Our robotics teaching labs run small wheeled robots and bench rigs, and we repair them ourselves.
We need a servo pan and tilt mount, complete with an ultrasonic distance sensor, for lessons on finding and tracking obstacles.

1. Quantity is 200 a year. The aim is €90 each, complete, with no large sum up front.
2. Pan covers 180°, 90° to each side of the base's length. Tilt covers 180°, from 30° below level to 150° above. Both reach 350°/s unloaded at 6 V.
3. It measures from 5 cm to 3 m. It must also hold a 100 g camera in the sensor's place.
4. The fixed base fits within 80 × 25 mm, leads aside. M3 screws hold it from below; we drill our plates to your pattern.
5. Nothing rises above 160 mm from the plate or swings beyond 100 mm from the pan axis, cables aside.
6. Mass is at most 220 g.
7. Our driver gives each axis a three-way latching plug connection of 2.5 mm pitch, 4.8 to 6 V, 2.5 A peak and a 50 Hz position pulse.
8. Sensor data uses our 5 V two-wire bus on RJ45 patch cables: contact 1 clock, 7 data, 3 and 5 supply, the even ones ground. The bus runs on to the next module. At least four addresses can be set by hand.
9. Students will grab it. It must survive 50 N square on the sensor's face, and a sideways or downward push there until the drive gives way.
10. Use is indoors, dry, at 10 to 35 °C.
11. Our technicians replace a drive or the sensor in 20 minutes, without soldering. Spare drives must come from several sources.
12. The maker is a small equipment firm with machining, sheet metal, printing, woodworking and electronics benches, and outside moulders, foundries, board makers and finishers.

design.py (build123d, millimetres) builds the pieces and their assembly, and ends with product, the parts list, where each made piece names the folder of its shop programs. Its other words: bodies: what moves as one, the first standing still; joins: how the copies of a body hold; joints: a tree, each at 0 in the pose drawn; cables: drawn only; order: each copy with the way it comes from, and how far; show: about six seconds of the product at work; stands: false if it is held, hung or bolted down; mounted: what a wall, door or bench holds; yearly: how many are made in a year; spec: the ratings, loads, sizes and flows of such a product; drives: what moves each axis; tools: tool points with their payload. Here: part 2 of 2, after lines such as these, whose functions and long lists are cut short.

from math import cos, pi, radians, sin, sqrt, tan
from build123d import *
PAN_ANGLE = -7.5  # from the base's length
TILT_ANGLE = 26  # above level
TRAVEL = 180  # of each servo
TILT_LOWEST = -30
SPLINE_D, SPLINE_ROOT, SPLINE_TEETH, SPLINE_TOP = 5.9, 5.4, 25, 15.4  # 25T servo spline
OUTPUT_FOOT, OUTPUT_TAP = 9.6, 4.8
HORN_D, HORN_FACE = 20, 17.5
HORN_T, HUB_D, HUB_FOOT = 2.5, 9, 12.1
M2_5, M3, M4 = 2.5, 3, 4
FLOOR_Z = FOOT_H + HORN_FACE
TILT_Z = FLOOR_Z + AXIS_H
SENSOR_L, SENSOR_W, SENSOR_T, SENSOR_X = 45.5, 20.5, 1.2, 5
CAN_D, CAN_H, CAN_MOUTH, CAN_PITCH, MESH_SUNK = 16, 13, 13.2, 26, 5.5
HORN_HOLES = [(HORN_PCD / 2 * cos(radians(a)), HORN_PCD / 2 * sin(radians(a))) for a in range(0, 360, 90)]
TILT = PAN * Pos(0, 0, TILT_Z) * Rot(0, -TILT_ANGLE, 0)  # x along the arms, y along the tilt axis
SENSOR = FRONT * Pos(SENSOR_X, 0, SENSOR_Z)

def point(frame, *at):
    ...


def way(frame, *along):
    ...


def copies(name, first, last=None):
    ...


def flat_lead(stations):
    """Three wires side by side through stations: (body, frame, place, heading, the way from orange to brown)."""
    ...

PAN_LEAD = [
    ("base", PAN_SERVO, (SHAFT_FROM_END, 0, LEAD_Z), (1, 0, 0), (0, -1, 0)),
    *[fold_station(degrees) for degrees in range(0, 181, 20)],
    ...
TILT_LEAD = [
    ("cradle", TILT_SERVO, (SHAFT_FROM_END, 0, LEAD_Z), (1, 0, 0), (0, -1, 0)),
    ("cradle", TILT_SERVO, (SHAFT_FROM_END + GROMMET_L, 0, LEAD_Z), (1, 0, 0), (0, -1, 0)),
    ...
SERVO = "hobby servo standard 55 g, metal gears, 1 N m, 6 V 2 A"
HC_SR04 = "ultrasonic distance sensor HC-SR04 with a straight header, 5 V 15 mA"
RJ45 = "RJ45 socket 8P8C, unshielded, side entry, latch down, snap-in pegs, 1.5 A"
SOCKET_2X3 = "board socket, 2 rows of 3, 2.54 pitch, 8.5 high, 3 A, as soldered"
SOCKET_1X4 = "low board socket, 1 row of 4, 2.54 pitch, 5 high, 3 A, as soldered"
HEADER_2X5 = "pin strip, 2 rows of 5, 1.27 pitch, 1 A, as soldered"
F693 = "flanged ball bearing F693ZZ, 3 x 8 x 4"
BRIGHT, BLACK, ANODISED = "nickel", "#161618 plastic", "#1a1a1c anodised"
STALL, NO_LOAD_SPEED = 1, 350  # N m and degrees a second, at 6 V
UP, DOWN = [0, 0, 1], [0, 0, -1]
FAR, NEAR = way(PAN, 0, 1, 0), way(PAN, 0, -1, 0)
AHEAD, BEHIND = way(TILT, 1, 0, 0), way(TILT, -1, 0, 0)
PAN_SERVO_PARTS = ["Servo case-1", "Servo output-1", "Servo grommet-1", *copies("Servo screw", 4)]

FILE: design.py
TILT_SERVO_PARTS = ["Servo case-2", "Servo output-2", "Servo grommet-2", *copies("Servo screw", 5, 8)]
SENSOR_PARTS = ["Sensor board-1", *copies("Sensor can", 2), *copies("Sensor mesh", 2), "Sensor crystal-1", "Sensor chips-1", "Sensor pins-1"]
SOCKETS = [["Bus socket-1", "Bus contacts-1"], ["Bus socket-2", "Bus contacts-2"], ["Programming socket-1", "Programming contacts-1"], ["Address header-1", "Address pins-1"]]
SENSOR_SOCKET = ["Sensor socket-1", "Sensor contacts-1"]

product = {
    "name": "Servo with ultrasonic distance module",
    "yearly": 200,
    "pieces": {
        "Foot": {"folder": "foot", "material": "PETG", "finish": BLACK},
        "Cradle": {"folder": "cradle", "material": "aluminium 5052-H32", "finish": ANODISED},
        "Idler arm": {"folder": "idler_arm", "material": "aluminium 5052-H32", "finish": ANODISED},
        "Drive arm": {"folder": "drive_arm", "material": "aluminium 5052-H32", "finish": ANODISED},
        "Carrier board": {"folder": "carrier_board", "material": "FR4", "finish": "#b01510 plastic"},
        "Sensor mount": {"folder": "sensor_mount", "material": "PLA", "finish": BLACK},
        "Servo case": {"bought": SERVO, "material": "pa6, glass-filled", "finish": BLACK, "grams": 51},
        "Servo output": {"bought": SERVO, "material": "brass", "finish": "brass", "grams": 1.2,
                         "threads": [{"male": False, "d": M3, "pitch": 0.5, "from": [0, 0, SPLINE_TOP], "to": [0, 0, SPLINE_TOP - OUTPUT_TAP]}]},
        "Servo grommet": {"bought": SERVO, "material": "rubber", "finish": "black rubber", "grams": 0.2},
        "Servo screw": {"bought": SERVO, "material": "steel", "finish": BRIGHT, "grams": 0.65},
        "Horn": {"bought": "round servo horn 20 mm, aluminium, 25-tooth spline, 4 x M2.5", "material": "aluminium", "finish": ANODISED, "grams": 2.2,
                 "threads": [{"male": False, "d": M2_5, "pitch": 0.45, "from": [x, y, HORN_FACE], "to": [x, y, HORN_FACE - HORN_T]} for x, y in HORN_HOLES]},
        "Plug": {"bought": "latching plug, 3 ways, 2.5 mm pitch, 3 A, crimped on the lead", "material": "pa6", "finish": BLACK, "grams": 1.2},
        "Bearing outer": {"bought": F693, "material": "bearing steel", "finish": "steel", "grams": 0.7},  # with the balls and shields
        "Bearing inner": {"bought": F693, "material": "bearing steel", "finish": "steel", "grams": 0.25},
        "Shim": {"bought": "shim ring 3 x 6 x 0.5, steel, DIN 988", "material": "steel strip, cold rolled", "finish": "steel", "grams": 0.083},
        "Spacer": {"bought": "round spacer M3 x 4, bore 3.2, outside 6, nylon", "material": "pa6", "finish": BLACK, "grams": 0.092},
        "Foot screw": {"bought": "ISO4762 M4x10", "material": "steel", "finish": BRIGHT},
        "Flange screw": {"bought": "ISO4762 M4x8", "material": "steel", "finish": BRIGHT},
        "Idler screw": {"bought": "ISO4762 M3x12", "material": "steel", "finish": BRIGHT},
        "Horn screw": {"bought": "ISO7045 M2.5x6", "material": "steel", "finish": BRIGHT},
        "M3x6 screw": {"bought": "ISO7045 M3x6", "material": "steel", "finish": BRIGHT},
        "M3x8 screw": {"bought": "ISO7045 M3x8", "material": "steel", "finish": BRIGHT},
        "Mount screw": {"bought": "ISO7045 M3x12", "material": "steel", "finish": BRIGHT},
        "Sensor screw": {"bought": "TAPPING 1.7x5", "material": "steel", "finish": BRIGHT},
        "M4 nut": {"bought": "ISO4032 M4", "material": "steel", "finish": BRIGHT},
        "Flange insert": {"bought": "INSERT M4x8", "material": "brass", "finish": "brass"},
        "Insert": {"bought": "INSERT M3x5", "material": "brass", "finish": "brass"},
        "M3 nut": {"bought": "ISO4032 M3", "material": "steel", "finish": BRIGHT},
        "Lock nut": {"bought": "ISO10511 M3", "material": "steel", "finish": BRIGHT},
        "Round nut": {"bought": "slotted round nut M3, DIN 546", "material": "steel", "finish": BRIGHT, "grams": 0.4,
                      "threads": [{"male": False, "d": M3, "pitch": 0.5, "from": [0, 0, 0], "to": [0, 0, 2.5]}]},
        "Bus socket": {"bought": RJ45, "material": "pbt", "finish": BLACK, "grams": 2.7},
        "Bus contacts": {"bought": RJ45, "material": "phosphor bronze", "finish": "tin", "grams": 0.17},
        "Programming socket": {"bought": SOCKET_2X3, "material": "pbt", "finish": BLACK, "grams": 0.227},
        "Programming contacts": {"bought": SOCKET_2X3, "material": "phosphor bronze", "finish": "tin", "grams": 0.028},
        "Address header": {"bought": HEADER_2X5, "material": "pbt", "finish": BLACK, "grams": 0.026},
        "Address pins": {"bought": HEADER_2X5, "material": "brass", "finish": "tin", "grams": 0.098},
        "Jumper": {"bought": "jumper, 1.27 mm pitch, a sprung clip in a plastic sleeve", "material": "pbt", "finish": BLACK, "grams": 0.02},
        "Sensor socket": {"bought": SOCKET_1X4, "material": "pbt", "finish": BLACK, "grams": 0.1},
        "Sensor contacts": {"bought": SOCKET_1X4, "material": "phosphor bronze", "finish": "tin", "grams": 0.02},
        "Sensor board": {"bought": HC_SR04, "material": "FR4", "finish": "#1f4f94 plastic", "grams": 2.2},
        "Sensor can": {"bought": HC_SR04, "material": "aluminium", "finish": "aluminium", "grams": 2},
        "Sensor mesh": {"bought": HC_SR04, "material": "pp", "finish": BLACK, "grams": 0.3},
        "Sensor crystal": {"bought": HC_SR04, "material": "steel", "finish": BRIGHT, "grams": 0.5},
        "Sensor chips": {"bought": HC_SR04, "material": "epoxy", "finish": BLACK, "grams": 0.8},
        "Sensor pins": {"bought": HC_SR04, "material": "brass", "finish": "tin", "grams": 0.16},
    },
    "bodies": {
        "base": [*copies("Foot", 2), "Servo case-1"],
        "cradle": ["Cradle-1", "Servo output-1", "Horn-1", *copies("Horn screw", 4), "M3x6 screw-1", "Servo case-2", "Servo grommet-2",
                   *copies("Servo screw", 5, 8), *copies("Flange screw", 4), *copies("M4 nut", 4), "Bearing outer-1"],
        "head": ["Drive arm-1", "Idler arm-1", "Servo output-2", "Horn-2", *copies("Horn screw", 5, 8), "M3x6 screw-2",
                 "Bearing inner-1", "Shim-1", "Idler screw-1", "Lock nut-1", "Carrier board-1", *copies("M3x8 screw", 2), *copies("M3 nut", 2),
                 *[copy for pair in SOCKETS for copy in pair], *SENSOR_SOCKET, "Jumper-1", *copies("Spacer", 2), "Sensor mount-1",
                 *copies("Mount screw", 2), *copies("Round nut", 2), *SENSOR_PARTS, *copies("Sensor screw", 2)],
    },
    "joins": [
        ["Bearing outer-1", "Cradle-1", "press"],
        # the inserts are pressed in hot, so that the plastic flows round their knurl
        *[[f"Insert-{k}", f"Foot-{k}", "press"] for k in (1, 2)],
        *[[f"Flange insert-{k + 1}", f"Foot-{k // 2 + 1}", "press"] for k in range(4)],
        *[[socket, "Carrier board-1", "snap"] for socket in copies("Bus socket", 2)],
        *[[pins, "Carrier board-1", "solder"] for _, pins in [*SOCKETS, SENSOR_SOCKET]],
        ["Jumper-1", "Address pins-1", "clamp"],
    ],
    "joints": [
        {"name": "pan", "type": "hinge", "on": "base", "moves": "cradle", "at": [0, 0, FLOOR_Z], "axis": UP,
         "range": [-TRAVEL / 2 - PAN_ANGLE, TRAVEL / 2 - PAN_ANGLE]},
        {"name": "tilt", "type": "hinge", "on": "cradle", "moves": "head", "at": [0, 0, TILT_Z], "axis": NEAR,
         "range": [TILT_LOWEST - TILT_ANGLE, TILT_LOWEST + TRAVEL - TILT_ANGLE]},
    ],
    "drives": [
        {"joint": "pan", "by": ["Servo case-1", "Servo output-1"], "rated": 0.33, "peak": STALL, "speed": NO_LOAD_SPEED, "brake": False},
        {"joint": "tilt", "by": ["Servo case-2", "Servo output-2"], "rated": 0.33, "peak": STALL, "speed": NO_LOAD_SPEED, "brake": False},
    ],
    "tools": [{"on": "Sensor board-1", "at": point(SENSOR, 0, 0, SENSOR_T + CAN_H), "payload_kg": 0.1}],  # a small camera's weight
    # Servo rail: 4.8 to 6 V, 2 A a servo at stall, from the set's two servo modules, which stand apart with its driver board.
    #   Pan servo (motor, bridge and potentiometer in its case): pan lead to Plug-1; brown ground, red supply, orange 50 Hz pulses.
    #   Tilt servo: tilt lead to Plug-2, wired alike.
    # Module rail: 5 V, 30 mA, with the two-wire bus, from the set's driver board into either RJ45 socket; the user plugs in that patch cable
    #   and lets it hang in a free loop, like the tilt lead.
    #   Contacts: 1 clock, 7 data, 3 and 5 supply, 2, 4, 6 and 8 ground, so that each twisted pair of the cable has its own return.
    #   Sensor: supply, trigger, echo and ground through its four pins and their socket, from the carrier board's controller.
    # There are no brakes and no stop button: cutting the servo rail stops both axes.
    # The tilt lead is 320 long and fast only at its grommet and its plug; at the far end of pan its way round the base takes 255.
    "cables": flat_lead(PAN_LEAD) + flat_lead(TILT_LEAD),
    # The foot screws take 0.3 N m: the flanges are clamped on the brass inserts.
    # They, the horns' screws and all nuts without a nylon ring take a drop of removable, plastic-safe thread lock
    "order": [
        {"group": "far foot", "steps": [
            {"put": ["Foot-2"]},
            {"put": ["Insert-2"], "from": DOWN, "travel": 8},
            {"put": copies("Flange insert", 3, 4), "from": UP, "travel": 12},
        ]},
        {"put": ["@far foot"]},
        {"put": PAN_SERVO_PARTS, "from": UP, "travel": 35},
        {"put": copies("Foot screw", 3, 4), "from": UP, "travel": 25},
        {"group": "near foot", "steps": [
            {"put": ["Foot-1"]},
            {"put": ["Insert-1"], "from": DOWN, "travel": 8},
            {"put": copies("Flange insert", 2), "from": UP, "travel": 12},
        ]},
        {"put": ["@near foot"], "from": [1, 0, 0], "travel": 15},
        {"put": copies("Foot screw", 2), "from": UP, "travel": 25},
        {"group": "cradle", "steps": [
            {"put": ["Cradle-1"]},
            {"put": ["Bearing outer-1", "Bearing inner-1"], "from": FAR, "travel": 8},
            {"put": ["Horn-1"], "from": DOWN, "travel": 8},
            {"put": copies("Horn screw", 4), "from": UP, "travel": 30},
        ]},
        {"put": ["@cradle"], "from": UP, "travel": 15},
        {"put": ["M3x6 screw-1"], "from": UP, "travel": 30},
        {"group": "idler arm", "steps": [
            {"put": ["Idler arm-1"]},
            {"put": ["Idler screw-1"], "from": NEAR, "travel": 15},
            {"put": ["Shim-1"], "from": FAR, "travel": 12},
        ]},
        {"put": ["@idler arm"], "from": NEAR, "travel": 15},
        {"put": ["Lock nut-1"], "from": FAR, "travel": 10},
        {"put": TILT_SERVO_PARTS, "from": UP, "travel": 45},
        {"put": copies("Flange screw", 4), "from": FAR, "travel": 20},
        {"put": copies("M4 nut", 4), "from": NEAR, "travel": 6},
        {"group": "carrier", "steps": [
            {"put": ["Carrier board-1"]},
            *[{"put": pair, "from": BEHIND, "travel": 8} for pair in SOCKETS],
            {"put": SENSOR_SOCKET, "from": AHEAD, "travel": 8},
            {"put": ["Jumper-1"], "from": BEHIND, "travel": 14},
        ]},
        {"group": "module", "steps": [
            {"put": ["Drive arm-1"]},
            {"put": ["Horn-2"], "from": NEAR, "travel": 15},
            {"put": copies("Horn screw", 5, 8), "from": FAR, "travel": 12},
            {"put": ["@carrier"], "from": AHEAD, "travel": 20},
            {"put": ["M3x8 screw-2"], "from": BEHIND, "travel": 80},
            {"put": ["M3 nut-2"], "from": AHEAD, "travel": 8},
            {"put": copies("Spacer", 2), "from": AHEAD, "travel": 8},
            {"put": ["Sensor mount-1"], "from": AHEAD, "travel": 8},
            {"put": copies("Mount screw", 2), "from": AHEAD, "travel": 15},
            {"put": copies("Round nut", 2), "from": BEHIND, "travel": 80},
            {"put": SENSOR_PARTS, "from": AHEAD, "travel": 15},
            {"put": copies("Sensor screw", 2), "from": AHEAD, "travel": 20},
        ]},
        {"put": ["@module"], "from": FAR, "travel": 50},
        {"put": ["M3x6 screw-2"], "from": FAR, "travel": 15},
        {"put": ["M3x8 screw-1"], "from": BEHIND, "travel": 110},
        {"put": ["M3 nut-1"], "from": AHEAD, "travel": 25},
        {"put": copies("Plug", 2), "from": UP, "travel": 15},  # they come in with their servos, crimped on the leads
    ],
    "show": [
        {"move": {"tilt": -26}, "seconds": 0.7},
        {"move": {"pan": -55}, "seconds": 0.9},
        {"move": {"pan": 60}, "seconds": 1.5},
        {"move": {"pan": 10, "tilt": 70}, "seconds": 1.2},
        {"move": {"pan": -20, "tilt": -40}, "seconds": 1.2},
        {"move": {"pan": 0, "tilt": 0}, "seconds": 0.7},
    ],
    # Its soles are only 20 wide: it stands loose when idle, and is screwed to a plate of the set for work.
    # The plate and its two M3 screws belong to the set and are left out
    "stands": False,
    "mounted": copies("Foot", 2),
    "spec": {
        "grams": 204,
        "volts": 6,
        "mates": [[insert, "M3"] for insert in copies("Insert", 2)],
        "loads": [
            {"joint": "pan", "newton_metres": STALL},
            {"joint": "tilt", "newton_metres": STALL},
            # a hand on the sensor: across the arms the servos give way at 12 N, along them they do not
            {"on": "Sensor can-2", "newtons": 12, "way": way(TILT, 0, 0, -1)},
            {"on": "Sensor can-2", "newtons": 12, "way": FAR},
            {"on": "Sensor can-1", "newtons": 50, "way": BEHIND},
        ],
    },
}
